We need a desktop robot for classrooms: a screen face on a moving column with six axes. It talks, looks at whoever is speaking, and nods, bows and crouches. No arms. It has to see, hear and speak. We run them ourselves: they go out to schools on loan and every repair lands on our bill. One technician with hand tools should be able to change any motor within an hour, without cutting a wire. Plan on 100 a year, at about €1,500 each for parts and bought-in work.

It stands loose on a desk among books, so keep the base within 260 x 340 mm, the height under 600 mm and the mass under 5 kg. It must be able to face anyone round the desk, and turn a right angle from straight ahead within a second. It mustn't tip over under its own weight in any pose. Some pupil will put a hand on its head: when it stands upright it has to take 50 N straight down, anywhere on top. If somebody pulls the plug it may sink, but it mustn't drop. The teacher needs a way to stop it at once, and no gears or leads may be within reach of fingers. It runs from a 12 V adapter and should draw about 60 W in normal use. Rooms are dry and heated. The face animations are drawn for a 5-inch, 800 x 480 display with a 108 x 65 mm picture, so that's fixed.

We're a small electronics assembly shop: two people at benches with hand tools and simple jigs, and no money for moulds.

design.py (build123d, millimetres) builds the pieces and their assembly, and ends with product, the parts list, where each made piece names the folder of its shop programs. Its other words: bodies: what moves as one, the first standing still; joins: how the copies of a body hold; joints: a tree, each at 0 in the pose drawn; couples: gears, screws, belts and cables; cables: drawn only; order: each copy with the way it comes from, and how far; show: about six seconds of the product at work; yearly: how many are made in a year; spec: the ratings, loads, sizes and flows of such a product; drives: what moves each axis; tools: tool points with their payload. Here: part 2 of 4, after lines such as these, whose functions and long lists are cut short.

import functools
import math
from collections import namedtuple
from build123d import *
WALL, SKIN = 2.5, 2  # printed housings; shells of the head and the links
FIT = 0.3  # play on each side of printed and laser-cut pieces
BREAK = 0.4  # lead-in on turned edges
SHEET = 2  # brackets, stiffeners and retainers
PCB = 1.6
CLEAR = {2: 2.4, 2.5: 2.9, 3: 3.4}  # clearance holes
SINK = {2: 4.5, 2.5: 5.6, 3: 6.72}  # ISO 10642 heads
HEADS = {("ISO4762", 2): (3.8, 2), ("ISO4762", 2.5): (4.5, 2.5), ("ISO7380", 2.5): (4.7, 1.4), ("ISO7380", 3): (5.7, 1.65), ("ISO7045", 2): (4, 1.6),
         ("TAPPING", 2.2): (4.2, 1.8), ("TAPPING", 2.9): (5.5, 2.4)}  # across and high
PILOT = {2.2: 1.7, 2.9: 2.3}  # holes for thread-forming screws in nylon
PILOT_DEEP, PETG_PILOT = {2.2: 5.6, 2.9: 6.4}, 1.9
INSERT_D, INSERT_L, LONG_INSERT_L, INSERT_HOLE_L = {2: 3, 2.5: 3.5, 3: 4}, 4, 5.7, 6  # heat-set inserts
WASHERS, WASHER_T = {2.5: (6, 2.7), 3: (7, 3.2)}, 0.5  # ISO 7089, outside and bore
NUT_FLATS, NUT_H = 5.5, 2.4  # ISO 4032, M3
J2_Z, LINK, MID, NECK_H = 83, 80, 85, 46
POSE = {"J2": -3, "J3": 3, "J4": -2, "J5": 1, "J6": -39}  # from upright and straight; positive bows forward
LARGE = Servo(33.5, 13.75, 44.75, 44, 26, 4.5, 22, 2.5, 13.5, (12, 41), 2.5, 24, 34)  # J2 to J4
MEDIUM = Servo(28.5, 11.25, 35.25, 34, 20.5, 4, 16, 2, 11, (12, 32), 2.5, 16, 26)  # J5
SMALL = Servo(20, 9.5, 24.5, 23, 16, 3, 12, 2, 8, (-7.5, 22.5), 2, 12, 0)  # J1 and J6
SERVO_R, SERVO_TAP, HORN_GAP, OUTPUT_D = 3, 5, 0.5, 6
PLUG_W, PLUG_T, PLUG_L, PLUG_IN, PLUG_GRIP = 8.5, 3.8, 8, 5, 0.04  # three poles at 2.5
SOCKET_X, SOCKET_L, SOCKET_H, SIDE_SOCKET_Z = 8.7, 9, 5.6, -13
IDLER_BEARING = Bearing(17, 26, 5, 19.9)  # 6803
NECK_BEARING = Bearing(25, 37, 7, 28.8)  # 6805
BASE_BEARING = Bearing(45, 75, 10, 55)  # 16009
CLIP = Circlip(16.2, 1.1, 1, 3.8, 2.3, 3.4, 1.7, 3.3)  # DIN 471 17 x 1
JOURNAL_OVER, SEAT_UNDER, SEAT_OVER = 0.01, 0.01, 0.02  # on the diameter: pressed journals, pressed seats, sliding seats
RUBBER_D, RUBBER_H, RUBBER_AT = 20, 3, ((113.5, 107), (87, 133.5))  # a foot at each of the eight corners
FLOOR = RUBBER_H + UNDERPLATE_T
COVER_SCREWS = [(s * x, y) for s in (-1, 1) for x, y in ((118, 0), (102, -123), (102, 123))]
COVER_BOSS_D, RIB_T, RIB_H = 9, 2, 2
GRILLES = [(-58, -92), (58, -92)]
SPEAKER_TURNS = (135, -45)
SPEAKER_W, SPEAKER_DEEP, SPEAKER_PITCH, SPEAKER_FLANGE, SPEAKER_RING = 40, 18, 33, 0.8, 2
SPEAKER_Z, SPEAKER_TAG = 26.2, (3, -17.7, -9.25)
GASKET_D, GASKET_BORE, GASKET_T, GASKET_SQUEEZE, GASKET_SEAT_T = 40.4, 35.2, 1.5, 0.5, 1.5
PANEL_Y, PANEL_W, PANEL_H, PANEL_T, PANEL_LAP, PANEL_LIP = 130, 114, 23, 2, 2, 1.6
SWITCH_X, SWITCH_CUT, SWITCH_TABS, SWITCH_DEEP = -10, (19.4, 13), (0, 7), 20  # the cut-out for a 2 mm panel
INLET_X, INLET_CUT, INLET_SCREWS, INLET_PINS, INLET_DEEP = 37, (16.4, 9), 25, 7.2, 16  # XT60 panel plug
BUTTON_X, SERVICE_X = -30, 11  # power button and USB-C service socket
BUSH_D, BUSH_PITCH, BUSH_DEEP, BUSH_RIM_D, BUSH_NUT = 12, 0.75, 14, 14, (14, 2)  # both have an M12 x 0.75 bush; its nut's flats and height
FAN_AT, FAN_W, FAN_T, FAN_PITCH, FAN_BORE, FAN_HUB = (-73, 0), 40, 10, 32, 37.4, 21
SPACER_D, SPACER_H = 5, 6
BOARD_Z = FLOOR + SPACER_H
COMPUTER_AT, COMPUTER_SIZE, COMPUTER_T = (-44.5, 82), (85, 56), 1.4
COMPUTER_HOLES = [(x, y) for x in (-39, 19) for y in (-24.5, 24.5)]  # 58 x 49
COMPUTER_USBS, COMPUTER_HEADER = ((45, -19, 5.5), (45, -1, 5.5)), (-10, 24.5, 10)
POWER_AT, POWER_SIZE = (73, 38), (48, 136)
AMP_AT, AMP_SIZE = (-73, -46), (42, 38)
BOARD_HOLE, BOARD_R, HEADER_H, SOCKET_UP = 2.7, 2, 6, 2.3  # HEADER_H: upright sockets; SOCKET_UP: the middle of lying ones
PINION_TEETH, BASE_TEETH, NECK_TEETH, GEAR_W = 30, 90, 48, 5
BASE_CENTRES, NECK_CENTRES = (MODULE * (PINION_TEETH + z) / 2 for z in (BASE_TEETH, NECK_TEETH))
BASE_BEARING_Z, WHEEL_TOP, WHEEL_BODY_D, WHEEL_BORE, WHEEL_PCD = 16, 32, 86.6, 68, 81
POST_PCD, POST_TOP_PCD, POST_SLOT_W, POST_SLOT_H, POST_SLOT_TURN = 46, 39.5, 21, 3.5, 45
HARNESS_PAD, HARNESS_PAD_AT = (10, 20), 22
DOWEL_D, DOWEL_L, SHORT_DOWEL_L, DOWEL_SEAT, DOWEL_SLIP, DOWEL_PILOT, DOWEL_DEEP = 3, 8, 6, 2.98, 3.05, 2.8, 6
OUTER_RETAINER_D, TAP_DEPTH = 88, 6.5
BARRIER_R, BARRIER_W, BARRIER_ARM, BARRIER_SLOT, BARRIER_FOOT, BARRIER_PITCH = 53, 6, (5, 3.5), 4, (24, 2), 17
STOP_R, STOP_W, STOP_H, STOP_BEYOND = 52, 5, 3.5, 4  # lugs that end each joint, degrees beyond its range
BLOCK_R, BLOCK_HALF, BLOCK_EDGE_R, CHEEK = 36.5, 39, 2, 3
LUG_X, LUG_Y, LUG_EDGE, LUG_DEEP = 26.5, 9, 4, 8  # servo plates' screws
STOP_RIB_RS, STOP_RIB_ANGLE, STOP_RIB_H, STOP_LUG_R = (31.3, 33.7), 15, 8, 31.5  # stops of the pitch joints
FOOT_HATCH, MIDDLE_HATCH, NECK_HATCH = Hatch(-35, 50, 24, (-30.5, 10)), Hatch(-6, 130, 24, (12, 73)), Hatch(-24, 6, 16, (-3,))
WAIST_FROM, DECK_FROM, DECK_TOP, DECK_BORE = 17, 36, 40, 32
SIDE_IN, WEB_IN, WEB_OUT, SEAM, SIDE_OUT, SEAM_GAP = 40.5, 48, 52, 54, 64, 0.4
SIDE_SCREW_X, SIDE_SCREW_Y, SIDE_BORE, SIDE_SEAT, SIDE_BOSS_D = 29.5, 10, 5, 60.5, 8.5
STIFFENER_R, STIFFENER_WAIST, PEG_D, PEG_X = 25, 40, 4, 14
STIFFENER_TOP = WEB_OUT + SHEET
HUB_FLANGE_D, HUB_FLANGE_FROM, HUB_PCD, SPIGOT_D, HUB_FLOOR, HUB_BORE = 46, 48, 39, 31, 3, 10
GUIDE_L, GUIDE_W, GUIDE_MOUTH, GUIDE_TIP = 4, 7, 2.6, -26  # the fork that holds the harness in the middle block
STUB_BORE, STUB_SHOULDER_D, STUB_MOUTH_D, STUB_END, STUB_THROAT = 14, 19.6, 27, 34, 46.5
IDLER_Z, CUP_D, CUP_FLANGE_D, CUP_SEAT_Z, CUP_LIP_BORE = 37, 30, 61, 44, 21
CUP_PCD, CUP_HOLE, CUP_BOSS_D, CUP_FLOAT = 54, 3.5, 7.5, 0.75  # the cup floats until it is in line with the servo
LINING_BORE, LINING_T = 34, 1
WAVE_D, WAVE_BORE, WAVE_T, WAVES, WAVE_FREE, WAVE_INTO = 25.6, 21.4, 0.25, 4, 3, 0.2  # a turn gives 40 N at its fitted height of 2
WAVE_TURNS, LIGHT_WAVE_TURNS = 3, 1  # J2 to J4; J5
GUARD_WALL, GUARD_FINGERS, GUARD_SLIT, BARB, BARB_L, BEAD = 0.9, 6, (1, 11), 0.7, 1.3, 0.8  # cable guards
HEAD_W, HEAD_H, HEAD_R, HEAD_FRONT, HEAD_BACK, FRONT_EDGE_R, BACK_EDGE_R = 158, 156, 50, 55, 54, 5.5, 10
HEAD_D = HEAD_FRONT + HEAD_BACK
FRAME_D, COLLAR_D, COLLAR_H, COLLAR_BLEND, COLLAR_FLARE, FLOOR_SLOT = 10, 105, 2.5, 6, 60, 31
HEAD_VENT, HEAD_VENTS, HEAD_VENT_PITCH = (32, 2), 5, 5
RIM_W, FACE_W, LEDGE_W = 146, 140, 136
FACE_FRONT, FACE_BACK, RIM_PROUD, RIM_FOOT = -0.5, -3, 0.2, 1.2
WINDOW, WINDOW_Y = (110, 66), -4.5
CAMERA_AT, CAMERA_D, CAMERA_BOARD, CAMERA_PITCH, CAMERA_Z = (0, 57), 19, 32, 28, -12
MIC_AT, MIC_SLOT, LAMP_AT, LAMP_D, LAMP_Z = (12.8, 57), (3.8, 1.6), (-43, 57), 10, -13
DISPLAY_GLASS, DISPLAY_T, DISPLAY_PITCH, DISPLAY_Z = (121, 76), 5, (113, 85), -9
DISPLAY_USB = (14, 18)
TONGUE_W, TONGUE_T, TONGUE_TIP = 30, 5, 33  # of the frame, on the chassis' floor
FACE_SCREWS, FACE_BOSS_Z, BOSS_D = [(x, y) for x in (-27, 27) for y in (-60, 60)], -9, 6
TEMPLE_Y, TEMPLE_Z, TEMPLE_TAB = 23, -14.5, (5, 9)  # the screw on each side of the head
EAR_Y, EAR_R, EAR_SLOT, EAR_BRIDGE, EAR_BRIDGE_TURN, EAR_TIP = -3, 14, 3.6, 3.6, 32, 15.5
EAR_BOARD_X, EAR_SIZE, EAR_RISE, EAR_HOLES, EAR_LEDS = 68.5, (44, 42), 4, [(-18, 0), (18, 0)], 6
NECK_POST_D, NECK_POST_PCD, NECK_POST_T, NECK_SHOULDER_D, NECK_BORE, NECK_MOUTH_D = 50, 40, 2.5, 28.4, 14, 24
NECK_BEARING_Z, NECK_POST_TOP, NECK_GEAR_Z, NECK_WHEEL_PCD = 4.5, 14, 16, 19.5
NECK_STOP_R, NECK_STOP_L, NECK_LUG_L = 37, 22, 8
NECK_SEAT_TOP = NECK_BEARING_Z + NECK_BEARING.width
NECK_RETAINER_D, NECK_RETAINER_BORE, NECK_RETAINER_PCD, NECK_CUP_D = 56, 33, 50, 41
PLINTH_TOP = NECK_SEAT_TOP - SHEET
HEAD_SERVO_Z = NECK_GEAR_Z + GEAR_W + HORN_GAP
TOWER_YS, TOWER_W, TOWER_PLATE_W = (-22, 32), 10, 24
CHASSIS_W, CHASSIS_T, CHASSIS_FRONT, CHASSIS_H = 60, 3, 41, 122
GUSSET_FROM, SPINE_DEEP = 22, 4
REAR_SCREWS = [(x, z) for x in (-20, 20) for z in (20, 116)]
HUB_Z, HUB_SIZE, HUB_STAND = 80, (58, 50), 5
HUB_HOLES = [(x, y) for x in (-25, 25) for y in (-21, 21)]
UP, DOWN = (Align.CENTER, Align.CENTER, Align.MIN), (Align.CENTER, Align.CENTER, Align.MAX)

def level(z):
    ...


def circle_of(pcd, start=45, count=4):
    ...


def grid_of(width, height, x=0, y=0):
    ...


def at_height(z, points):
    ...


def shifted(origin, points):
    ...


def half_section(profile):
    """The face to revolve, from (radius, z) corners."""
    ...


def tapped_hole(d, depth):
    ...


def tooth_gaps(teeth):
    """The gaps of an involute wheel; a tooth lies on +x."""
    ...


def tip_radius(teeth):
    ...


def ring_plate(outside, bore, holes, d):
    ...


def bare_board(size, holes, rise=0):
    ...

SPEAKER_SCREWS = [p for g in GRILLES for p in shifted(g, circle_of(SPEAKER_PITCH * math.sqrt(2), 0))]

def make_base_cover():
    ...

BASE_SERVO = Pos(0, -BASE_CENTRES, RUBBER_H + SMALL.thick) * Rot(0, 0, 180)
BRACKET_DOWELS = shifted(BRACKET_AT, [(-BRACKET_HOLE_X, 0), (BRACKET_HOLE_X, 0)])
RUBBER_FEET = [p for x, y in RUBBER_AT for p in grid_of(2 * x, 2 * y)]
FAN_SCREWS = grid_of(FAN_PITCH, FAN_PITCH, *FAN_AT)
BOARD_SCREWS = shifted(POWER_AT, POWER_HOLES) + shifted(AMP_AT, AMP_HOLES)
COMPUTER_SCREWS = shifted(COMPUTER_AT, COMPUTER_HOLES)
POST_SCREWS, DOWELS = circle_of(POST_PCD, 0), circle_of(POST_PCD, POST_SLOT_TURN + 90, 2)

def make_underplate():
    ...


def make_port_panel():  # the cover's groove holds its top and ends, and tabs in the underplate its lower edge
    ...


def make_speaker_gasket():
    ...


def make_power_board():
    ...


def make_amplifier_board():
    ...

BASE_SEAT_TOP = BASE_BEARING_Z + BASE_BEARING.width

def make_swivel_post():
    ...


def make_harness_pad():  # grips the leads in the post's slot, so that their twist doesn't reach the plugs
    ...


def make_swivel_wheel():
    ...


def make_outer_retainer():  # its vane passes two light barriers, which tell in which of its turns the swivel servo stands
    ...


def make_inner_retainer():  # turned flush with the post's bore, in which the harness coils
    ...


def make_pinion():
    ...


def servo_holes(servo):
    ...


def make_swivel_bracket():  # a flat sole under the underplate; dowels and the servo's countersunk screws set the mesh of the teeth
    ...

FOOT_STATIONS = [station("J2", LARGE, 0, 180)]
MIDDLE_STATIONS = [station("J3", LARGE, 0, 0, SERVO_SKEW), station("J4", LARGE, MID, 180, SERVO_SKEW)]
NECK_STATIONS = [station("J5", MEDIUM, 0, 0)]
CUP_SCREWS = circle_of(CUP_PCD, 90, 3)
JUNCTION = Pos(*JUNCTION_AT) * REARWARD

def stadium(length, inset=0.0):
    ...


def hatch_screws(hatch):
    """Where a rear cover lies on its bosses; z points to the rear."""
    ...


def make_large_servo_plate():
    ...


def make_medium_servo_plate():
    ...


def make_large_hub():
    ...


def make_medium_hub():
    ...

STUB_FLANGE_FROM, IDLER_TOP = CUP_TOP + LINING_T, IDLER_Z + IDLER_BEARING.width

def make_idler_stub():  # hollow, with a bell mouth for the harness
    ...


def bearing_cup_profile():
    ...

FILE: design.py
def make_bearing_cup():
    with BuildPart() as cup:
        revolve(half_section(bearing_cup_profile()), Axis.Z)
        with Locations(*CUP_SCREWS):
            Hole(CUP_HOLE / 2)
    return cup.part


def make_friction_lining():
    with BuildPart() as lining:
        with BuildSketch():
            Circle(HUB_FLANGE_D / 2 - BREAK)
            Circle(LINING_BORE / 2, mode=Mode.SUBTRACT)
        extrude(amount=LINING_T)
    return lining.part


def make_stub_guard():  # lines the stub's bore and bell mouth; barbed fingers snap out behind the stub's end
    tube, mouth, barb, catch = STUB_BORE / 2 - FIT, STUB_MOUTH_D / 2 - FIT, STUB_BORE / 2 + BARB, STUB_END - FIT
    cone, end = STUB_THROAT - STUB_BORE / 2, catch - BARB_L
    with BuildPart() as guard:
        revolve(half_section([(tube, cone + tube), (mouth, cone + mouth), (mouth, SEAM + FIT), (mouth - GUARD_WALL, SEAM + FIT),
                              *[(r, cone + r + GUARD_WALL * math.sqrt(2)) for r in (mouth - GUARD_WALL, tube - GUARD_WALL)],
                              (tube - GUARD_WALL, end), (tube, end), (barb, catch - FIT), (barb, catch), (tube, catch)]), Axis.Z)
        with Locations((0, 0, end)):
            with PolarLocations(tube, GUARD_FINGERS):
                Box(tube, *GUARD_SLIT, align=UP, mode=Mode.SUBTRACT)
    return guard.part


LINK_ENDS = [(0, 0), (0, LINK)]
SIDE_SCREWS, PEGS = grid_of(2 * SIDE_SCREW_X, 2 * SIDE_SCREW_Y, 0, LINK / 2), [(-PEG_X, LINK / 2), (PEG_X, LINK / 2)]
LOOP_POSTS = [(0, LINK / 2 + s * (GUIDE_W + PEG_D) / 2) for s in (-1, 1)]
HUB_SCREWS = [p for end in LINK_ENDS for p in shifted(end, circle_of(HUB_PCD))]


def make_stiffener():
    with BuildPart() as stiffener:
        with BuildSketch() as blank:
            with Locations((0, LINK / 2)):
                Rectangle(STIFFENER_WAIST, LINK)
                RectangleRounded(2 * (SIDE_SCREW_X + 4), 2 * (SIDE_SCREW_Y + 4), 4)
            with Locations(*LINK_ENDS):
                Circle(STIFFENER_R)
            fillet([v for v in blank.vertices() if abs(abs(v.X) - STIFFENER_WAIST / 2) < 0.01], 4)
            for points, d in ((LINK_ENDS, SPIGOT_D), (HUB_SCREWS, CLEAR[3]), (SIDE_SCREWS, CLEAR[2.5]), (PEGS + LOOP_POSTS, PEG_D + 2 * FIT)):
                with Locations(*points):
                    Circle(d / 2, mode=Mode.SUBTRACT)
        extrude(amount=SHEET)
    return stiffener.part


def make_side_liner():
    length = LINK - 2 * SEAM_GAP
    with BuildPart() as liner:
        with BuildSketch(level(WEB_IN)):
            with Locations((0, LINK / 2)):
                Rectangle(2 * BLOCK_R, length)
        extrude(amount=SEAM - FIT - WEB_IN)
        with BuildSketch(level(SIDE_IN)):  # the inner halves of the round bosses
            with Locations(*LINK_ENDS):
                Circle(BLOCK_R - 0.1)
            with Locations((0, LINK / 2)):
                Rectangle(2 * BLOCK_R, length, mode=Mode.INTERSECT)
        extrude(amount=WEB_IN - SIDE_IN)
        with Locations((0, LINK / 2, WEB_OUT)):
            Box(2 * (BLOCK_R - SKIN + FIT), LINK, SEAM, align=UP, mode=Mode.SUBTRACT)
        with Locations(*LINK_ENDS):
            Hole(BLOCK_R - SKIN)
        with Locations(Pos(0, STOP_LUG_R, SIDE_IN), Pos(0, LINK - STOP_LUG_R, SIDE_IN) * Rot(0, 0, 180)):  # stop lugs
            Box(STOP_W, BLOCK_R - SKIN / 2 - STOP_LUG_R, WEB_OUT - SIDE_IN, align=(Align.CENTER, Align.MIN, Align.MIN))
        # pegs for the stiffener, and two posts between which the harness crosses from loop to loop
        for points, top in ((PEGS, STIFFENER_TOP + 0.5), (LOOP_POSTS, SIDE_OUT - SKIN - FIT)):
            with Locations(*at_height(WEB_OUT, points)):
                Cylinder(PEG_D / 2, top - WEB_OUT, align=UP)
            chamfer(liner.edges().group_by(Axis.Z)[-1], 0.5)
        with Locations(*SIDE_SCREWS):
            Hole(INSERT_D[2.5] / 2)
    return liner.part


def make_side_shell():
    with BuildPart() as shell:
        extrude(Pos(0, 0, SIDE_IN) * stadium(LINK), SIDE_OUT - SIDE_IN)
        fillet(shell.edges().group_by(Axis.Z)[-1], BLOCK_EDGE_R)
        extrude(Pos(0, 0, SIDE_IN) * stadium(LINK, SKIN), SIDE_OUT - SKIN - SIDE_IN, mode=Mode.SUBTRACT)
        with Locations((0, LINK / 2, SEAM + FIT)):
            Box(3 * BLOCK_R, LINK, SEAM, align=DOWN, mode=Mode.SUBTRACT)
        with BuildSketch(level(STIFFENER_TOP)):  # bosses
            with Locations(*SIDE_SCREWS):
                Circle(SIDE_BOSS_D / 2)
        extrude(amount=SIDE_OUT - SKIN - STIFFENER_TOP)
        with Locations(*at_height(SIDE_OUT, SIDE_SCREWS)):
            CounterBoreHole(CLEAR[2.5] / 2, SIDE_BORE / 2, SIDE_OUT - SIDE_SEAT)
    return shell.part


# ======================================================================== head swivel, J6
NECK_POST_Z, NECK_THROAT = DECK_TOP - NECK_H, 4


def neck_post_profile():
    rim, shoulder, journal = NECK_POST_D / 2, NECK_SHOULDER_D / 2, (NECK_BEARING.bore + JOURNAL_OVER) / 2
    bore, top = NECK_BORE / 2, NECK_POST_Z + NECK_POST_T
    return [(rim - BREAK, NECK_POST_Z), (rim, NECK_POST_Z + BREAK), (rim, top - BREAK), (rim - BREAK, top), (shoulder, top),
            (shoulder, NECK_BEARING_Z), (journal, NECK_BEARING_Z), (journal, NECK_POST_TOP - BREAK),
            (journal - BREAK, NECK_POST_TOP), (bore + BEAD, NECK_POST_TOP), (bore, NECK_POST_TOP - BEAD),
            (bore, NECK_THROAT), (NECK_MOUTH_D / 2, NECK_POST_Z)]


def make_neck_post():
    with BuildPart() as post:
        revolve(half_section(neck_post_profile()), Axis.Z)
        with Locations(*circle_of(NECK_POST_PCD)):
            Hole(CLEAR[3] / 2)
        with Locations(*at_height(NECK_POST_TOP, circle_of(NECK_WHEEL_PCD))):
            add(tapped_hole(2.5, TAP_DEPTH), mode=Mode.SUBTRACT)
    return post.part


def neck_wheel_profile():
    hub, tip, pocket, bore, top = NECK_SHOULDER_D / 2, tip_radius(NECK_TEETH), NECK_BEARING.bore / 2 + 0.03, NECK_BORE / 2, NECK_GEAR_Z + GEAR_W
    return [(hub, NECK_SEAT_TOP), (hub, NECK_GEAR_Z), (tip, NECK_GEAR_Z), (tip, top), (bore + BREAK, top), (bore, top - BREAK),
            (bore, NECK_POST_TOP + BEAD), (bore + BEAD, NECK_POST_TOP), (pocket, NECK_POST_TOP), (pocket, NECK_SEAT_TOP + BREAK),
            (pocket + BREAK, NECK_SEAT_TOP)]


def make_neck_wheel():
    with BuildPart() as wheel:
        revolve(half_section(neck_wheel_profile()), Axis.Z)
        extrude(tooth_gaps(NECK_TEETH), HEAD_SERVO_Z, dir=(0, 0, 1), mode=Mode.SUBTRACT)
        with Locations(*circle_of(NECK_WHEEL_PCD)):
            Hole(CLEAR[2.5] / 2)
    return wheel.part


def make_neck_guard():  # lines post and wheel; its bead is caught between their chamfers
    tube, low, high = NECK_BORE / 2 - FIT, NECK_THROAT - 1, NECK_GEAR_Z + GEAR_W + 1
    root, bead = NECK_POST_TOP - BEAD - FIT, NECK_BORE / 2 + BEAD - FIT
    with BuildPart() as guard:
        revolve(half_section([(tube, low), (tube, root), (bead, root + BEAD), (bead, NECK_POST_TOP), (tube, NECK_POST_TOP + BEAD), (tube, high),
                              (tube - GUARD_WALL, high), (tube - GUARD_WALL, low)]), Axis.Z)
    return guard.part


def neck_cup_profile():
    seat, body, rim, lip = (NECK_BEARING.outside - SEAT_UNDER) / 2, NECK_CUP_D / 2, NECK_RETAINER_D / 2, NECK_RETAINER_BORE / 2
    low = NECK_BEARING_Z - SHEET
    return [(body - BREAK, low), (body, low + BREAK), (body, PLINTH_TOP), (rim, PLINTH_TOP), (rim, NECK_SEAT_TOP), (seat + BREAK, NECK_SEAT_TOP),
            (seat, NECK_SEAT_TOP - BREAK), (seat, NECK_BEARING_Z), (lip, NECK_BEARING_Z), (lip, low)]


def make_neck_cup():
    with BuildPart() as cup:
        revolve(half_section(neck_cup_profile()), Axis.Z)
        with Locations(*circle_of(NECK_RETAINER_PCD)):
            Hole(CLEAR[2.5] / 2)
    return cup.part


def make_neck_retainer():
    return ring_plate(NECK_RETAINER_D, NECK_RETAINER_BORE, circle_of(NECK_RETAINER_PCD), CLEAR[2.5])


def make_head_servo_plate():
    with BuildPart() as plate:
        with BuildSketch():
            with Locations((0, sum(TOWER_YS) / 2)):
                RectangleRounded(TOWER_PLATE_W, TOWER_YS[1] - TOWER_YS[0] + TOWER_W, LUG_EDGE)
            for points, d in ((servo_holes(SMALL), CLEAR[2]), ([(0, y) for y in TOWER_YS], CLEAR[3])):
                with Locations(*points):
                    Circle(d / 2, mode=Mode.SUBTRACT)
        extrude(amount=SHEET)
    return plate.part


# ======================================================================== head
TOWER_TOP, CHASSIS_BACK, EAR_Z = HEAD_SERVO_Z + SMALL.thick, HEAD_BACK - SKIN, HEAD_H / 2 + EAR_Y
TOWERS = [(NECK_CENTRES, y) for y in TOWER_YS]
HUB_BOARD = Pos(0, CHASSIS_BACK - CHASSIS_T - HUB_STAND, HUB_Z) * Plane.XZ.location
EAR_BOARDS = [Rot(0, 0, turn) * Pos(EAR_BOARD_X, 0, EAR_Z) * Plane.YZ.location for turn in (180, 0)]
REAR_INSERTS = [Location((x, CHASSIS_BACK, z), (-90, 0, 0)) for x, z in REAR_SCREWS]


def make_head_chassis():
    deck, wing, board_edge = SKIN + CHASSIS_T, EAR_BOARD_X - 4, HUB_Z - HUB_SIZE[1] / 2 - 1
    wall, bend = CHASSIS_BACK - CHASSIS_T, BACK_EDGE_R - SKIN + 1
    with BuildPart() as chassis:
        with BuildSketch(Plane.YZ) as section:  # nose, plinth and back
            with BuildLine():
                Polyline((-CHASSIS_FRONT, SKIN), (CHASSIS_BACK, SKIN), (CHASSIS_BACK, CHASSIS_H), (wall, CHASSIS_H), (wall, PLINTH_TOP),
                         (0, PLINTH_TOP), (0, deck), (-CHASSIS_FRONT, deck), close=True)
            make_face()
            for corner, radius in (((CHASSIS_BACK, SKIN), bend), ((wall, PLINTH_TOP), bend - CHASSIS_T)):
                fillet(section.vertices().sort_by_distance(corner)[0], radius)
        extrude(amount=CHASSIS_W / 2, both=True)
        with BuildSketch(*[Plane.YZ.offset(x) for x in sorted({x for x, _ in REAR_SCREWS})]):  # gussets, in line with the rear screws
            Polygon((GUSSET_FROM, PLINTH_TOP), (wall, PLINTH_TOP), (wall, board_edge), (wall - SPINE_DEEP, board_edge), align=None)
        extrude(amount=CHASSIS_T / 2, both=True)
        with BuildSketch(*[Plane.YZ.offset(s * (CHASSIS_W - RIB_T) / 2) for s in (-1, 1)]):  # side walls, which run up behind the hub board
            Polygon((GUSSET_FROM / 2, PLINTH_TOP), (wall, PLINTH_TOP), (wall, CHASSIS_H), (wall - SPINE_DEEP, CHASSIS_H),
                    (wall - SPINE_DEEP, board_edge), (GUSSET_FROM, PLINTH_TOP + SPINE_DEEP), align=None)
        extrude(amount=RIB_T / 2, both=True)
        with BuildSketch(Plane.XZ.offset(-CHASSIS_BACK)):  # air passes to the shell's vents
            with Locations((0, HUB_Z), (0, HUB_Z / 2 - 1)):
                RectangleRounded(CHASSIS_W - 24, 26, 5)
        extrude(amount=CHASSIS_T, mode=Mode.SUBTRACT)
        with BuildSketch(level(EAR_Z)):  # wings for the ear boards
            with Locations((0, CHASSIS_BACK - 0.5)):
                reach = CHASSIS_BACK + EAR_SIZE[0] / 2
                RectangleRounded(2 * wing, reach + 20, 12, align=(Align.CENTER, Align.MAX))
                with Locations((0, -CHASSIS_T + 0.5)):
                    RectangleRounded(2 * (wing - CHASSIS_T), 2 * reach, 9, align=(Align.CENTER, Align.MAX), mode=Mode.SUBTRACT)
                Rectangle(2 * HEAD_W, 2 * reach, mode=Mode.INTERSECT)
                Rectangle(CHASSIS_W - 2, 2 * reach, mode=Mode.SUBTRACT)
        extrude(amount=7, both=True)
        with Locations((0, 0, SKIN)):
            Cylinder(NECK_RETAINER_D / 2 + 1, PLINTH_TOP - SKIN, align=UP)
        with Locations((0, -NECK_STOP_R, SKIN)):  # stop lug
            Box(STOP_W, NECK_LUG_L, SKIN + NECK_H - DECK_TOP - 0.8, align=DOWN)
        with Locations(*at_height(deck, TOWERS)):  # towers of the swivel servo, on outriggers
            Box(TOWER_W, TOWER_W, TOWER_TOP - deck, align=UP)
            Box(TOWER_W + 12, TOWER_W, PLINTH_TOP - deck, align=(Align.MAX, Align.CENTER, Align.MIN))
        with Locations(*at_height(TOWER_TOP, TOWERS)):
            Cylinder(INSERT_D[3] / 2, INSERT_HOLE_L, align=DOWN, mode=Mode.SUBTRACT)
        with Locations(*REAR_INSERTS):
            Cylinder(COVER_BOSS_D / 2, INSERT_HOLE_L + 1, align=DOWN)
            Cylinder(INSERT_D[2.5] / 2, INSERT_HOLE_L + 1, align=DOWN, mode=Mode.SUBTRACT)
        for places, stand in (([HUB_BOARD * Pos(*p) for p in HUB_HOLES], HUB_STAND),
                              ([b * Pos(*p) for b in EAR_BOARDS for p in EAR_HOLES], EAR_BOARD_X - wing)):
            with Locations(*places):
                Cylinder(BOSS_D / 2, stand, align=DOWN)
                Cylinder(PILOT[2.2] / 2, PILOT_DEEP[2.2], align=DOWN, mode=Mode.SUBTRACT)
        with Locations((0, 0, PLINTH_TOP)):  # the neck cup's place
            Cylinder((NECK_CUP_D + FIT) / 2, PLINTH_TOP, align=DOWN, mode=Mode.SUBTRACT)
            with Locations(*circle_of(NECK_RETAINER_PCD)):
                Cylinder(INSERT_D[2.5] / 2, INSERT_HOLE_L - 1, align=DOWN, mode=Mode.SUBTRACT)
    return chassis.part


# The face's pieces and the shell are built with z forward, from the middle of the head's front.
def head_outline(width, z):
    with BuildSketch(level(z)) as outline:
        RectangleRounded(width, width + HEAD_H - HEAD_W, HEAD_R - (HEAD_W - width) / 2)
    return outline.sketch


def ear_slots(shrink=0.0):
    """Two arcs and a pointed lower segment."""
    outside, inside, bridge = EAR_R - shrink, EAR_R - EAR_SLOT + shrink, EAR_BRIDGE + 2 * shrink
    with BuildSketch() as slots:
        Circle(outside)
        with Locations((0, shrink - EAR_TIP)):
            Polygon((0, 0), (EAR_R / 2, EAR_R / 3), (-EAR_R / 2, EAR_R / 3), align=None)
        Circle(inside, mode=Mode.SUBTRACT)
        with Locations(*[Rot(0, 0, turn) for turn in (90, -EAR_BRIDGE_TURN, 180 + EAR_BRIDGE_TURN)]):
            Rectangle(2 * EAR_R, bridge, align=(Align.MIN, Align.CENTER), mode=Mode.SUBTRACT)
    return slots.sketch


EARS = [Location((s * (HEAD_W / 2 - SKIN), EAR_Y, -HEAD_FRONT), (0, s * 90, 0)) for s in (-1, 1)]
TEMPLES = [Location((s * HEAD_W / 2, TEMPLE_Y, TEMPLE_Z), (0, s * 90, 0)) for s in (-1, 1)]
TEMPLE_INSERTS = [place * Pos(0, 0, -SKIN) for place in TEMPLES]
REAR_PLACES = [Location((x, z - HEAD_H / 2, -HEAD_D), (180, 0, 0)) for x, z in REAR_SCREWS]


def head_collar(front):
    """The collar over the neck's flange, upright; it flares into the head's rounded corners."""
    with BuildPart() as collar:
        with BuildSketch(Plane.XZ):
            with BuildLine():
                blend = CenterArc((COLLAR_D / 2 + COLLAR_BLEND, COLLAR_H), COLLAR_BLEND, 180, -COLLAR_FLARE)
                Polyline(blend @ 1, (0, (blend @ 1).Y), (0, 0), (COLLAR_D / 2, 0), blend @ 0)
            make_face()
        revolve(axis=Axis.Z)
        with Locations((0, -front)):
            Box(HEAD_W, front + COLLAR_D / 2 + 0.1, HEAD_H, align=(Align.CENTER, Align.MIN, Align.CENTER), mode=Mode.INTERSECT)
    return collar.part


def make_head_shell():
    front, underside = -FRAME_D - FIT, Plane((0, -HEAD_H / 2, -HEAD_FRONT), (1, 0, 0), (0, 1, 0))
    with BuildPart() as room:
        extrude(head_outline(HEAD_W - 2 * SKIN, SKIN - HEAD_D), HEAD_D)
        fillet(room.edges().group_by(Axis.Z)[0], BACK_EDGE_R - SKIN)
    with BuildPart() as shell:
        extrude(head_outline(HEAD_W, -HEAD_D), HEAD_D + front)
        fillet(shell.edges().group_by(Axis.Z)[0], BACK_EDGE_R)
        chamfer(shell.edges().group_by(Axis.Z)[-1], 0.3)
        add(underside.location * head_collar(HEAD_FRONT + front - 0.3))
        add(room.part, mode=Mode.SUBTRACT)
        with BuildSketch(underside):  # the shell slides on over the neck post
            with Locations((0, -HEAD_FRONT / 2)):
                SlotCenterToCenter(HEAD_FRONT, FLOOR_SLOT, rotation=90)
        extrude(amount=SKIN, mode=Mode.SUBTRACT)
        for place in EARS:
            extrude(place * ear_slots(), SKIN, mode=Mode.SUBTRACT)
        with Locations(*TEMPLES):
            CounterSinkHole(CLEAR[2] / 2, SINK[2] / 2, SKIN, 90)
        with Locations(*REAR_PLACES):
            CounterSinkHole(CLEAR[2.5] / 2, SINK[2.5] / 2, SKIN, 90)
        with BuildSketch(level(-HEAD_D)):  # vents
            with GridLocations(0, HEAD_VENT_PITCH, 1, HEAD_VENTS):
                SlotOverall(*HEAD_VENT)
        extrude(amount=SKIN, mode=Mode.SUBTRACT)
    return shell.part


def make_head_frame():
    ledge, lip, root = FACE_BACK - RIM_FOOT, HEAD_W - 2 * (SKIN + FIT), HEAD_H / 2 - SKIN - FIT - 1
    with BuildPart() as frame:
        extrude(head_outline(HEAD_W, -FRAME_D), FRAME_D)
        fillet(frame.edges().group_by(Axis.Z)[-1], FRONT_EDGE_R)
        chamfer(frame.edges().group_by(Axis.Z)[0], 0.3)
        extrude(head_outline(lip, -FRAME_D), -3)  # lip in the shell
        chamfer(frame.edges().group_by(Axis.Z)[0], 0.5)
        extrude(head_outline(lip - 3, ledge - 2), -FRAME_D, mode=Mode.SUBTRACT)
        extrude(head_outline(LEDGE_W, 0), -FRAME_D, mode=Mode.SUBTRACT)
        extrude(head_outline(RIM_W + 2 * FIT, 0), ledge, mode=Mode.SUBTRACT)
        with BuildSketch(level(FACE_BOSS_Z)):  # lugs for the face's screws
            for x, y in FACE_SCREWS:
                with Locations((x, math.copysign(root, y))):
                    SlotCenterToCenter(2 * (root - abs(y)), 9, rotation=90)
            Rectangle(HEAD_W, 2 * root, mode=Mode.INTERSECT)
            with Locations(*FACE_SCREWS):
                Circle(CLEAR[2] / 2, mode=Mode.SUBTRACT)
        extrude(amount=-2)
        with Locations(*[(s * (HEAD_W / 2 - SKIN - TEMPLE_TAB[0] / 2), TEMPLE_Y, ledge - 2) for s in (-1, 1)]):  # the side screws' tabs
            Box(*TEMPLE_TAB, ledge - 2 - TEMPLE_Z + 5, align=DOWN)
        chamfer(frame.edges().group_by(Axis.Z)[0], 0.8)
        with BuildSketch(Plane.YZ):  # the tongue rests on the chassis' nose, so that the head stands on both sides of its bearing
            low, deck = FIT + SKIN - HEAD_H / 2, SKIN + CHASSIS_T - HEAD_H / 2
            nose, tip = CHASSIS_FRONT + 1 - HEAD_FRONT, TONGUE_TIP - HEAD_FRONT
            Polygon((low + 1, ledge - 2), (low + 1, nose), (deck, nose), (deck, tip + 2), (deck + 1, tip), (deck + TONGUE_T, tip),
                    (deck + TONGUE_T, ledge - 2), align=None)
        extrude(amount=TONGUE_W / 2, both=True)
        with Locations(*TEMPLE_INSERTS):
            Cylinder(INSERT_D[2] / 2, TEMPLE_TAB[0], align=DOWN, mode=Mode.SUBTRACT)
    return frame.part


def make_teal_rim():
    with BuildPart() as rim:
        extrude(head_outline(RIM_W, FACE_BACK - RIM_FOOT), RIM_PROUD - FACE_BACK + RIM_FOOT)
        extrude(head_outline(LEDGE_W + 1, FACE_BACK), -RIM_FOOT, mode=Mode.SUBTRACT)
        extrude(head_outline(FACE_W, FACE_BACK), RIM_PROUD - FACE_BACK, mode=Mode.SUBTRACT)
        chamfer(rim.edges().group_by(Axis.Z)[-1], 0.4)
    return rim.part


DISPLAY_SCREWS = grid_of(*DISPLAY_PITCH, 0, WINDOW_Y)
CAMERA_SCREWS = [(CAMERA_AT[0] + s * CAMERA_PITCH / 2, CAMERA_AT[1] - CAMERA_PITCH / 2) for s in (-1, 1)]


def make_face_panel():
    with BuildPart() as face:
        extrude(head_outline(FACE_W - 2 * FIT, FACE_BACK), FACE_FRONT - FACE_BACK)
        for points, z in ((FACE_SCREWS, FACE_BOSS_Z), (DISPLAY_SCREWS, DISPLAY_Z), (CAMERA_SCREWS, CAMERA_Z)):
            with Locations(*at_height(z, points)):
                Cylinder(BOSS_D / 2, FACE_BACK - z, align=UP)
                Cylinder(PETG_PILOT / 2, PILOT_DEEP[2.2], align=UP, mode=Mode.SUBTRACT)
        with Locations((*LAMP_AT, LAMP_Z + 1)):
            Cylinder(LAMP_D / 2 + 1.5, FACE_BACK - LAMP_Z - 1, align=UP)
        with BuildSketch():
            with Locations((0, WINDOW_Y)):
                Rectangle(*WINDOW)
            with Locations(CAMERA_AT):
                Circle(CAMERA_D / 2 + FIT)
            with Locations(LAMP_AT):
                Circle((LAMP_D + FIT) / 2)
            with Locations(MIC_AT):
                SlotOverall(*MIC_SLOT)
        extrude(amount=LAMP_Z, mode=Mode.SUBTRACT)
    return face.part

def make_display_gasket():
    with BuildPart() as gasket:
        with BuildSketch():
            RectangleRounded(*DISPLAY_GLASS, 1)
            RectangleRounded(*(side + 1.5 for side in WINDOW), 1, mode=Mode.SUBTRACT)
        extrude(amount=GASKET_T)
    return gasket.part


def make_ear_window():
    with BuildPart() as window:
        Cylinder(EAR_TIP + 1.5, 1, align=DOWN)
        extrude(ear_slots(FIT), SKIN - 0.5)
    return window.part


def make_hub_board():
    return bare_board(HUB_SIZE, HUB_HOLES)


def make_ear_board():
    return bare_board(EAR_SIZE, EAR_HOLES, EAR_RISE)


# ======================================================================== bought units
def plug_places(servo):
    """Where plugs sit: the mouth of each socket, with z pointing out of it."""
    if servo is SMALL:
        return [Plane((s * servo.width / 2, servo.socket, SIDE_SOCKET_Z), (0, 1, 0), (s, 0, 0)).location for s in (-1, 1)]
    z = -servo.thick - SOCKET_H / 2
    return [Plane((-SOCKET_X, servo.socket, z), (1, 0, 0), (0, -1, 0)).location,
            Plane((SOCKET_X, servo.socket + SOCKET_L, z), (1, 0, 0), (0, 1, 0)).location]


def plug_outline(under=0.0):
    with BuildSketch() as outline:
        Rectangle(PLUG_W - under, PLUG_T - under)
        chamfer(outline.vertices().group_by(Axis.Y)[-1], 1)  # key
    return outline.sketch


def make_servo_plug():
    with BuildPart() as plug:
        extrude(Pos(0, 0, -PLUG_IN) * plug_outline(), PLUG_L)
    return plug.part


def servo_faces(servo):
    """Tapped faces, each with the way its threads run."""
    return [(0, -1), (-servo.thick, 1)] if servo is SMALL else [(0, -1)]


def make_servo_case(servo):
    """z = 0 is the face with the output; the tail lies along +y."""
    with BuildPart() as case:
        with BuildSketch():
            with Locations((0, (servo.tail - servo.nose) / 2)):
                RectangleRounded(servo.width, servo.nose + servo.tail, 1.5 if servo is SMALL else SERVO_R)
        extrude(amount=-servo.thick)
        if servo is not SMALL:
            with Locations(*[(x, servo.socket + SOCKET_L / 2, -servo.thick) for x in (-SOCKET_X, SOCKET_X)]):
                Box(PLUG_W + 2, SOCKET_L, SOCKET_H, align=DOWN)
        for place in plug_places(servo):
            extrude(place * plug_outline(PLUG_GRIP), -PLUG_IN, mode=Mode.SUBTRACT)
        Cylinder(OUTPUT_D / 2 + 0.02, 6, align=DOWN, mode=Mode.SUBTRACT)
        for z, way in servo_faces(servo):
            with Locations(*at_height(z + way * SERVO_TAP / 2, servo_holes(servo))):
                Cylinder(servo.hole_m / 2, SERVO_TAP, mode=Mode.SUBTRACT)
    return case.part


def make_servo_horn(servo):
    with BuildPart() as horn:
        revolve(half_section([(0, -6), (OUTPUT_D / 2, -6), (OUTPUT_D / 2, HORN_GAP), (servo.horn_d / 2, HORN_GAP),
                              (servo.horn_d / 2, servo.horn_h - 0.3), (servo.horn_d / 2 - 0.3, servo.horn_h),
                              (2.5, servo.horn_h), (2.5, servo.horn_h + 1.5), (0, servo.horn_h + 1.5)]), Axis.Z)
        with Locations(*circle_of(servo.horn_pcd)):
            Hole(servo.horn_m / 2)
    return horn.part


def make_bearing_ring(bearing, outer):
    inside, outside = (bearing.land / 2 + 0.2, bearing.outside / 2) if outer else (bearing.bore / 2, bearing.land / 2)
    with BuildPart() as ring:
        Cylinder(outside, bearing.width, align=UP)
        Hole(inside)
        chamfer(ring.edges().filter_by(GeomType.CIRCLE).group_by(SortBy.RADIUS)[-1 if outer else 0], 0.3)
        with BuildSketch(Plane.XZ):  # the row of balls, and its race
            with Locations((bearing.land / 2 + 0.1, bearing.width / 2)):
                Circle(bearing.width / 5 + (0.02 if outer else 0))
        revolve(axis=Axis.Z, mode=Mode.SUBTRACT if outer else Mode.ADD)
    return ring.part


def make_circlip():
    inner, across = CLIP.groove / 2, (CLIP.gap + CLIP.lug_w) / 2
    with BuildPart() as clip:
        with BuildSketch() as flat:
            with Locations((0, 0.2 * CLIP.back)):
                Circle(inner + 0.8 * CLIP.back)
            with Locations((-across, -0.6 * inner), (across, -0.6 * inner)):
                Rectangle(CLIP.lug_w, inner + CLIP.lug, align=(Align.CENTER, Align.MAX))
            Circle(inner + CLIP.lug, mode=Mode.INTERSECT)
            Circle(inner, mode=Mode.SUBTRACT)
            Rectangle(CLIP.gap, inner + 2 * CLIP.lug, align=(Align.CENTER, Align.MAX), mode=Mode.SUBTRACT)
            fillet(flat.vertices(), 0.15 * CLIP.back)
            down = math.sqrt((inner + CLIP.lug - CLIP.hole) ** 2 - across**2)
            with Locations((-across, -down), (across, -down)):
                Circle(CLIP.hole / 2, mode=Mode.SUBTRACT)
        extrude(amount=CLIP.thick)
    return clip.part


def make_wave_spring(turns):
    """Down from z = 0, a little higher than it sits; nested turns lie on each other."""
    thick, steps = turns * WAVE_T, 8 * WAVES
    rise, angles = CUP_SEAT_Z - IDLER_TOP + WAVE_INTO - thick, [2 * math.pi * k / steps for k in range(steps)]
    rims = [Spline(*[(d / 2 * math.cos(a), d / 2 * math.sin(a), rise * (math.cos(WAVES * a) - 1) / 2) for a in angles], periodic=True).edge()
            for d in (WAVE_BORE, WAVE_D)]
    with BuildPart() as spring:
        add(Solid.extrude(Face.make_surface_from_curves(*rims), (0, 0, -thick)))
    return spring.part


def make_light_barrier():
    """z = 0 is its foot; the slot opens toward -x."""
    (reach, arm), middle = BARRIER_ARM, BASE_BEARING_Z - SHEET / 2 - FLOOR
    with BuildPart() as barrier:
        with BuildSketch():
            SlotOverall(BARRIER_FOOT[0], BARRIER_W, rotation=90)
            with GridLocations(0, BARRIER_PITCH, 1, 2):
                Circle(CLEAR[2.5] / 2, mode=Mode.SUBTRACT)
        extrude(amount=BARRIER_FOOT[1])
        Box(BARRIER_W, BARRIER_W, middle + BARRIER_SLOT / 2 + arm, align=UP)
        with Locations(*[(-(BARRIER_W + reach) / 2, 0, middle + s * (BARRIER_SLOT + arm) / 2) for s in (-1, 1)]):
            Box(reach, BARRIER_W, arm)
    return barrier.part


def make_speaker():
    """z = 0 is the back of the flange; the tags lie at -y."""
    with BuildPart() as speaker:
        with BuildSketch():
            RectangleRounded(SPEAKER_W, SPEAKER_W, 3.5)
            with GridLocations(SPEAKER_PITCH, SPEAKER_PITCH, 2, 2):
                Circle(1.6, mode=Mode.SUBTRACT)
            Circle(17, mode=Mode.SUBTRACT)
        extrude(amount=SPEAKER_FLANGE)
        revolve(half_section([(0, -SPEAKER_DEEP), (14, -SPEAKER_DEEP), (15, -16), (15, -10), (14, -10), (14, -8), (16.5, -8), (18, 0), (19.5, 0),
                              (19.5, SPEAKER_RING), (17.5, SPEAKER_RING),
                              (17.5, 1.2), (15, 2.2), (13.3, 1.2), (5.6, -4.3), (3, -2.8), (0, -2.3)]), Axis.Z)
        with Locations(*[(s * SPEAKER_TAG[0], SPEAKER_TAG[1], SPEAKER_TAG[2]) for s in (-1, 1)]):
            Box(2.4, 5, 0.5, align=(Align.CENTER, Align.MIN, Align.CENTER))
    return speaker.part


def make_fan_frame():
    """z = 0 is the inlet; the air goes up."""
    with BuildPart() as frame:
        with BuildSketch():
            RectangleRounded(FAN_W, FAN_W, 3.4)
            Circle(FAN_BORE / 2, mode=Mode.SUBTRACT)
            with GridLocations(FAN_PITCH, FAN_PITCH, 2, 2):
                Circle(1.75, mode=Mode.SUBTRACT)
        extrude(amount=FAN_T)
        with BuildSketch(level(FAN_T)):
            Circle(FAN_HUB / 2)
            with PolarLocations(0, 3, start_angle=-90):
                Rectangle(FAN_W / 2 - 0.5, 3, align=(Align.MIN, Align.CENTER))
        extrude(amount=-2)
    return frame.part


def make_fan_rotor():
    with BuildPart() as rotor:
        with Locations((0, 0, 4.2)):
            with PolarLocations(FAN_HUB / 2 - 1, 7):
                Box(8, 9, 0.8, rotation=(38, 0, 0), align=(Align.MIN, Align.CENTER, Align.CENTER))
        with Locations((0, 0, 0.5)):
            Cylinder(FAN_HUB / 2, FAN_T - 2.5, align=UP)
    return rotor.part


def make_switch_housing():
    """z = 0 is the panel's front."""
    with BuildPart() as housing:
        Box(21, 15, 2, align=UP)
        fillet(housing.edges().filter_by(Axis.Z), 1)
        Box(SWITCH_CUT[0] - 0.5, SWITCH_CUT[1] - 0.3, 12.5, align=DOWN)
        with BuildSketch(Plane.XZ):  # snap wedges
            end = SWITCH_CUT[0] / 2 - 0.3
            Polygon((end, -PANEL_T + 0.3), (end, -8), (end + 0.75, -PANEL_T - 0.6), align=None)
            mirror(about=Plane.YZ)
        extrude(amount=2.9, both=True)
        with Locations((0, 0, -2)):
            Box(16.9, 11.3, 4, align=UP, mode=Mode.SUBTRACT)
        with Locations(*[(-x, 0, -SWITCH_DEEP) for x in SWITCH_TABS]):
            Box(0.8, 4.8, 7.5, align=UP)
    return housing.part


def make_switch_rocker():
    with BuildPart() as rocker:
        with BuildSketch(Plane.XZ):
            Polygon((-8.2, -2), (8.2, -2), (8.2, 2.3), (0, 2.3), (-7.6, 5), align=None)
        extrude(amount=5.5, both=True)
    return rocker.part


def make_inlet():
    """XT60 panel plug; z = 0 is the panel's back."""
    with BuildPart() as inlet:
        with BuildSketch():
            RectangleRounded(34, 16, 5)
            with GridLocations(INLET_SCREWS, 0, 2, 1):
                Circle(3 / 2, mode=Mode.SUBTRACT)
        extrude(amount=-4.5)
        with BuildSketch(level(PANEL_T)):
            RectangleRounded(INLET_CUT[0] - 0.4, INLET_CUT[1] - 0.4, 1)
        extrude(amount=-PANEL_T - 11)
        with BuildSketch(level(PANEL_T)) as mouth:
            Rectangle(INLET_CUT[0] - 2.4, INLET_CUT[1] - 2.4)
            chamfer(mouth.vertices().group_by(Axis.X)[-1], 2)
        extrude(amount=-8, mode=Mode.SUBTRACT)
        with Locations(*[(s * INLET_PINS / 2, 0, -INLET_DEEP) for s in (-1, 1)]):
            Cylinder(1.75, INLET_DEEP + 1, align=UP)
    return inlet.part


def panel_bush():
    """The threaded body that button and service socket share; z = 0 is the panel's front."""
    with BuildPart() as bush:
        Cylinder(BUSH_RIM_D / 2, 1.5, align=UP)
        chamfer(bush.edges().group_by(Axis.Z)[-1], 0.6)
        Cylinder(BUSH_D / 2, BUSH_DEEP, align=DOWN)
    return bush.part


def make_power_button():
    with BuildPart() as button:
        add(panel_bush())
        Cylinder(4.5, 2.5, align=UP)
        fillet(button.edges().group_by(Axis.Z)[-1], 0.5)
        with Locations((0, 0, -BUSH_DEEP)):
            Box(4, 2, 4, align=DOWN)
    return button.part


def make_service_socket():
    with BuildPart() as socket:
        add(panel_bush())
        with BuildSketch(level(1.5)):  # USB-C, 8.4 x 2.6
            SlotOverall(8.4, 2.6)
            Rectangle(6.7, 0.7, mode=Mode.SUBTRACT)
        extrude(amount=-6.2, mode=Mode.SUBTRACT)
    return socket.part


def make_computer():
    with BuildPart() as computer:
        with BuildSketch():
            RectangleRounded(*COMPUTER_SIZE, 3)
            with Locations(*COMPUTER_HOLES):
                Circle(BOARD_HOLE / 2, mode=Mode.SUBTRACT)
        extrude(amount=COMPUTER_T)
        with Locations((*COMPUTER_HEADER[:2], COMPUTER_T)):
            Box(51, 5, COMPUTER_HEADER[2] - COMPUTER_T, align=UP)
        with Locations((3, 4, COMPUTER_T), (16, -6, COMPUTER_T)):
            Box(9, 12, 1.2, align=UP)
        with Locations((0, 0, COMPUTER_T)):  # sockets and heat sink
            for y, size in (*[(at[1], (17.5, 14.5, 16)) for at in COMPUTER_USBS], (17.7, (21, 16, 13.5))):
                with Locations((COMPUTER_USBS[0][0], y)):
                    Box(*size, align=(Align.MAX, Align.CENTER, Align.MIN))
            for x, width in ((-31.3, 9), (-16.5, 7), (-3, 7)):
                with Locations((x, -29)):
                    Box(width, 7.5, 3.2, align=(Align.CENTER, Align.MIN, Align.MIN))
            with Locations((-13, 4)):
                Box(15, 15, 4, align=UP)
                with GridLocations(3.5, 0, 5, 1):
                    Box(1, 15, 10, align=UP)
    return computer.part


def make_display_glass():
    """z = 0 is the front of the driver board."""
    with BuildPart() as glass:
        Box(*DISPLAY_GLASS, DISPLAY_T, align=UP)
    return glass.part


def make_display_board():
    with BuildPart() as board:
        with BuildSketch():
            Rectangle(*DISPLAY_GLASS)
            with GridLocations(DISPLAY_PITCH[0], 0, 2, 1):
                SlotCenterToCenter(DISPLAY_PITCH[1], DISPLAY_GLASS[0] - DISPLAY_PITCH[0], rotation=90)
            with GridLocations(*DISPLAY_PITCH, 2, 2):
                Circle(BOARD_HOLE / 2, mode=Mode.SUBTRACT)
        extrude(amount=-PCB)
        for at, size in ((DISPLAY_USB, (10, 5, 7)), ((20, -10), (14, 14, 1.4)), ((-25, 15), (10, 10, 1.4))):
            with Locations((*at, -PCB)):
                Box(*size, align=DOWN)
    return board.part


def make_camera():
    """z = 0 is the front of its board."""
    front = FACE_FRONT - CAMERA_Z
    with BuildPart() as camera:
        with BuildSketch():
            RectangleRounded(CAMERA_BOARD, CAMERA_BOARD, 2)
            with GridLocations(CAMERA_PITCH, CAMERA_PITCH, 2, 2):
                Circle(CLEAR[2] / 2, mode=Mode.SUBTRACT)
        extrude(amount=-PCB)
        revolve(half_section([(0, 0), (CAMERA_D / 2, 0), (CAMERA_D / 2, front + 0.4), (8.9, front + 1), (8, front + 1), (7.4, front), (6.4, front),
                              (6, front - 0.6), (2.6, front - 1.2), (2.6, front - 2.2), (0, front - 2.2)]), Axis.Z)
        with Locations((MIC_AT[0] - CAMERA_AT[0], 0)):  # microphone in its boot
            Cylinder(2.5, FACE_BACK - CAMERA_Z, align=UP)
        with Locations((0, -8, -PCB)):
            Box(10, 4.5, 5, align=DOWN)
    return camera.part


def make_camera_lens():
    with BuildPart() as lens:
        Cylinder(2.6, 1.4, align=UP)
        fillet(lens.edges().group_by(Axis.Z)[-1], 1)
    return lens.part


def make_lamp():
    with BuildPart() as lamp:
        Cylinder(LAMP_D / 2, 17.2, align=UP)
        fillet(lamp.edges().group_by(Axis.Z)[-1], LAMP_D / 2 - 0.2)
        Cylinder(LAMP_D / 2 + 0.4, 1, align=UP)
        Box(3, 0.5, 4, align=DOWN)
    return lamp.part


def make_rubber_foot():
    with BuildPart() as foot:
        Cone(RUBBER_D / 2 - 1.6, RUBBER_D / 2, RUBBER_H, align=DOWN)
    return foot.part


@functools.cache
def make_sleeve(outside, bore, length):
    """An insert or a spacer, down from z = 0."""
    with BuildPart() as sleeve:
        Cylinder(outside / 2, length, align=DOWN)
        Hole(bore / 2)
    return sleeve.part


def make_washer(d):
    with BuildPart() as washer:
        Cylinder(WASHERS[d][0] / 2, WASHER_T, align=UP)
        Hole(WASHERS[d][1] / 2)
    return washer.part


def make_nut(d, flats, height):
    with BuildPart() as nut:
        with BuildSketch():
            RegularPolygon(flats / 2, 6, major_radius=False)
            Circle(d / 2, mode=Mode.SUBTRACT)
        extrude(amount=height)
    return nut.part


def make_dowel(length):
    with BuildPart() as dowel:
        Cylinder(DOWEL_D / 2, length, align=UP)
        chamfer(dowel.edges().filter_by(GeomType.CIRCLE), 0.3)
    return dowel.part


@functools.cache
def make_screw(name):
    standard, size = name.split()
    d, length = map(float, size.lstrip("M").split("x"))
    if standard == "ISO10642":
        top, head = 0, [(d / 2, (d - SINK[d]) / 2), (SINK[d] / 2, 0)]
    else:
        across, top = HEADS[standard, d]
        head = [(d / 2, 0), (across / 2, 0)] + ([(across / 2, top)] if standard == "ISO4762" else [(across / 2, 0.3 * top),
                (0.42 * across, 0.7 * top), (0.28 * across, top)])
    tip = [(0.2, -length), (d / 2, 0.8 * d - length)] if standard == "TAPPING" else [(d / 2 - 0.3, -length), (d / 2, 0.3 - length)]
    with BuildPart() as screw:
        revolve(half_section([(0, -length), *tip, *head, (0, top)]), Axis.Z)
        with BuildSketch(level(top)):
            RegularPolygon(0.38 * d, 6)
        extrude(amount=-0.4 * d, mode=Mode.SUBTRACT)
    return screw.part


def make_insert(d, length=INSERT_L):
    return make_sleeve(INSERT_D[d], d, length)


# ======================================================================== places
SIDE, TURNED, FLIPPED = Plane.YZ.location, Rot(0, 0, 180), Rot(180, 0, 0)
BASE = Location()
FOOT = Pos(0, 0, J2_Z)
LOWER = FOOT * Rot(POSE["J2"], 0, 0)
MIDDLE = LOWER * Pos(0, 0, LINK) * Rot(POSE["J3"], 0, 0)
UPPER = MIDDLE * Pos(0, 0, MID) * Rot(POSE["J4"], 0, 0)
NECK = UPPER * Pos(0, 0, LINK) * Rot(POSE["J5"], 0, 0)
NECK_TOP = NECK * Pos(0, 0, NECK_H)
HEAD = NECK_TOP * Rot(0, 0, POSE["J6"])
FACE = HEAD * Pos(0, -HEAD_FRONT, HEAD_H / 2) * Plane.XZ.location
PANEL = Pos(0, PANEL_Y, FLOOR + PANEL_H / 2) * TURNED * Plane.XZ.location
SPEAKERS = [Pos(*at, SPEAKER_Z) * Rot(0, 0, turn) for at, turn in zip(GRILLES, SPEAKER_TURNS)]
HEAD_SERVO = HEAD * Pos(NECK_CENTRES, 0, HEAD_SERVO_Z) * Rot(0, 180, 0)
SWIVEL_SERVOS = [BASE_SERVO, HEAD_SERVO]
PINIONS = [BASE_SERVO * Rot(0, 0, 180 / PINION_TEETH),
           HEAD_SERVO * Rot(0, 0, 180 / PINION_TEETH - POSE["J6"] * NECK_TEETH / PINION_TEETH)]  # turned into mesh
BLOCK_FRAMES = [frame * SIDE for frame in (FOOT, MIDDLE, NECK)]
STATIONS = [s._replace(axis=frame * s.axis, place=frame * s.place)
            for frame, stations in zip(BLOCK_FRAMES, (FOOT_STATIONS, MIDDLE_STATIONS, NECK_STATIONS)) for s in stations]  # J2 to J5
SERVOS = [s.place * Pos(0, 0, s.servo.face) for s in STATIONS]
IDLERS = [s.axis * Rot(0, 180, 0) for s in STATIONS]
HATCH_SCREWS = [frame * place for frame, hatch in zip(BLOCK_FRAMES, (FOOT_HATCH, MIDDLE_HATCH, NECK_HATCH)) for place in hatch_screws(hatch)]
JUNCTION_BOARD = BLOCK_FRAMES[0] * JUNCTION
LINKS = [frame * turn * SIDE for frame in (LOWER, UPPER) for turn in (TURNED, BASE)]  # left and right, lower pair first
STUBS = [link * Pos(*end) for link in LINKS[0::2] for end in LINK_ENDS]
HUBS = [link * Pos(*end) for link in LINKS[1::2] for end in LINK_ENDS]
HORNS = [hub * Pos(0, 0, s.servo.face) for hub, s in zip(HUBS, STATIONS)]
PLUGS = [place * plug_places(servo)[k] for place, servo, k in (
    (BASE_SERVO, SMALL, 0), (SERVOS[0], LARGE, 0), (SERVOS[1], LARGE, 1), (SERVOS[2], LARGE, 1), (SERVOS[3], MEDIUM, 0), (SERVOS[3], MEDIUM, 1),
    (HEAD_SERVO, SMALL, 1))]
DISPLAY, CAMERA = FACE * Pos(0, WINDOW_Y, DISPLAY_Z), FACE * Pos(*CAMERA_AT, CAMERA_Z)

# Every machine screw is bought with a nylon locking patch, which the standard names leave out
SCREWS = {
    "Cover screw": "ISO10642 M3x8", "Post screw": "ISO10642 M3x8", "Disc screw": "ISO7380 M3x20", "Foot screw": "ISO10642 M3x8",
    "Retainer screw": "ISO7380 M2.5x6", "Pinion screw": "ISO10642 M2x5", "Small servo screw": "ISO7045 M2x6", "Bracket screw": "ISO10642 M2.5x5",
    "Board screw": "ISO7380 M2.5x10", "Fan screw": "ISO10642 M3x16", "Speaker screw": "TAPPING 2.9x6.5", "Inlet screw": "ISO7380 M3x6",
    "Servo screw": "ISO7380 M2.5x6", "Plate screw": "ISO7380 M3x6", "Short lid screw": "ISO10642 M3x10", "Long lid screw": "ISO10642 M3x16",
    "Large horn screw": "ISO4762 M2.5x6", "Medium horn screw": "ISO4762 M2x6", "Hub screw": "ISO7380 M3x6", "Shell screw": "ISO4762 M2.5x12",
    "Neck post screw": "ISO7380 M3x6", "Neck wheel screw": "ISO4762 M2.5x12", "Tower screw": "ISO7380 M3x6", "Chassis screw": "TAPPING 2.2x6.5",
    "Face screw": "TAPPING 2.2x6.5", "Rear screw": "ISO10642 M2.5x6", "Temple screw": "ISO10642 M2x6", "Sole screw": "ISO10642 M2x6",
    "Barrier screw": "ISO7380 M2.5x5", "Cup screw": "ISO7380 M2.5x6", "Hatch screw": "ISO7380 M2.5x6", "Junction screw": "ISO7380 M2.5x6",
    "Neck cup screw": "ISO7380 M2.5x8"}


def spread(part, frames, z, points, turn=BASE):
    """Copies of a small part at points on level z of each frame."""
    return [frame * Pos(x, y, z) * turn * part for frame in frames for x, y in points]


def screw(name):
    return make_screw(SCREWS[name])


if __name__ == "__main__":
    cases, horns = ({servo: make(servo) for servo in (LARGE, MEDIUM, SMALL)} for make in (make_servo_case, make_servo_horn))
    pinion, stub, stiffener, liner, shell = make_pinion(), make_idler_stub(), make_stiffener(), make_side_liner(), make_side_shell()
    large_plate, medium_plate, large_hub, medium_hub = make_large_servo_plate(), make_medium_servo_plate(), make_large_hub(), make_medium_hub()
    idler_outer, idler_inner = make_bearing_ring(IDLER_BEARING, True), make_bearing_ring(IDLER_BEARING, False)
    circlip, plug, stub_guard = make_circlip(), make_servo_plug(), make_stub_guard()
    cup, lining, wave_spring, barrier = make_bearing_cup(), make_friction_lining(), make_wave_spring(WAVE_TURNS), make_light_barrier()
    speaker, gasket, ear_window, ear_board = make_speaker(), make_speaker_gasket(), make_ear_window(), make_ear_board()
    assembly = Compound(children=[
        Pos(0, 0, RUBBER_H) * make_underplate(),  # Underplate-1
        BASE * make_base_cover(),  # Base cover-1
        *spread(make_rubber_foot(), [BASE], RUBBER_H, RUBBER_FEET),  # Rubber foot
        *spread(make_insert(3), [BASE], FLOOR, COVER_SCREWS, FLIPPED),  # Cover insert
        *spread(screw("Cover screw"), [BASE], RUBBER_H, COVER_SCREWS, FLIPPED),  # Cover screw
        *[place * speaker for place in SPEAKERS],  # Speaker
        *[place * Pos(0, 0, SPEAKER_RING) * gasket for place in SPEAKERS],  # Speaker gasket
        *spread(screw("Speaker screw"), [BASE], SPEAKER_Z, SPEAKER_SCREWS, FLIPPED),  # Speaker screw
        PANEL * make_port_panel(),  # Port panel-1
        PANEL * Pos(-SWITCH_X, 0) * make_switch_housing(),  # Stop switch-1
        PANEL * Pos(-SWITCH_X, 0) * make_switch_rocker(),  # Stop switch rocker-1
        PANEL * Pos(-INLET_X, 0, -PANEL_T) * make_inlet(),  # Power inlet-1
        *spread(screw("Inlet screw"), [PANEL], 0, [(s * INLET_SCREWS / 2 - INLET_X, 0) for s in (-1, 1)]),  # Inlet screw
        PANEL * Pos(-BUTTON_X, 0) * make_power_button(),  # Power button-1
        PANEL * Pos(-SERVICE_X, 0) * make_service_socket(),  # Service socket-1
        *spread(make_nut(BUSH_D, *BUSH_NUT), [PANEL], -PANEL_T, [(-BUTTON_X, 0), (-SERVICE_X, 0)], FLIPPED),  # Panel nut
        Pos(*FAN_AT, FLOOR) * make_fan_frame(),  # Fan-1
        Pos(*FAN_AT, FLOOR) * make_fan_rotor(),  # Fan rotor-1
        *spread(screw("Fan screw"), [BASE], RUBBER_H, FAN_SCREWS, FLIPPED),  # Fan screw
        *spread(make_nut(3, NUT_FLATS, NUT_H), [BASE], FLOOR + FAN_T, FAN_SCREWS),  # Fan nut
        Pos(*POWER_AT, BOARD_Z) * make_power_board(),  # Power board-1
        Pos(*AMP_AT, BOARD_Z) * make_amplifier_board(),  # Amplifier board-1
        Pos(*COMPUTER_AT, BOARD_Z) * make_computer(),  # Computer-1
        *spread(make_sleeve(SPACER_D, BOARD_HOLE, SPACER_H), [BASE], BOARD_Z, BOARD_SCREWS + COMPUTER_SCREWS),  # Board spacer
        *spread(screw("Board screw"), [BASE], BOARD_Z + PCB, BOARD_SCREWS),  # Board screw
        *spread(screw("Board screw"), [BASE], BOARD_Z + COMPUTER_T, COMPUTER_SCREWS),  # Board screw
        # the two swivels
        BASE * make_swivel_post(),  # Swivel post-1
        Rot(0, 0, POST_SLOT_TURN) * Pos(HARNESS_PAD_AT, 0, FLOOR + POST_SLOT_H - GASKET_T) * make_harness_pad(),  # Harness pad-1
        *spread(make_dowel(DOWEL_L), [BASE], RUBBER_H, DOWELS),  # Dowel
        *spread(screw("Post screw"), [BASE], RUBBER_H, POST_SCREWS, FLIPPED),  # Post screw
        Pos(0, 0, BASE_BEARING_Z) * make_bearing_ring(BASE_BEARING, False),  # Base bearing inner ring-1
        Pos(0, 0, BASE_BEARING_Z) * make_bearing_ring(BASE_BEARING, True),  # Base bearing outer ring-1
        BASE * make_swivel_wheel(),  # Swivel wheel-1
        Pos(0, 0, BASE_SEAT_TOP) * make_inner_retainer(),  # Inner retainer-1
        Pos(0, 0, BASE_BEARING_Z - SHEET) * make_outer_retainer(),  # Outer retainer-1
        *spread(screw("Retainer screw"), [BASE], BASE_SEAT_TOP + SHEET, circle_of(POST_TOP_PCD)),  # Retainer screw
        *spread(screw("Retainer screw"), [BASE], BASE_BEARING_Z - SHEET, circle_of(WHEEL_PCD, 0), FLIPPED),  # Retainer screw
        *[place * cases[SMALL] for place in SWIVEL_SERVOS],  # Small servo
        *[place * horns[SMALL] for place in PINIONS],  # Small servo horn
        *[place * pinion for place in PINIONS],  # Pinion
        *spread(screw("Pinion screw"), PINIONS, HORN_GAP + GEAR_W, circle_of(SMALL.horn_pcd)),  # Pinion screw
        Pos(0, 0, RUBBER_H - SHEET) * make_swivel_bracket(),  # Swivel bracket-1
        *spread(make_dowel(SHORT_DOWEL_L), [BASE], RUBBER_H - SHEET, BRACKET_DOWELS),  # Bracket dowel
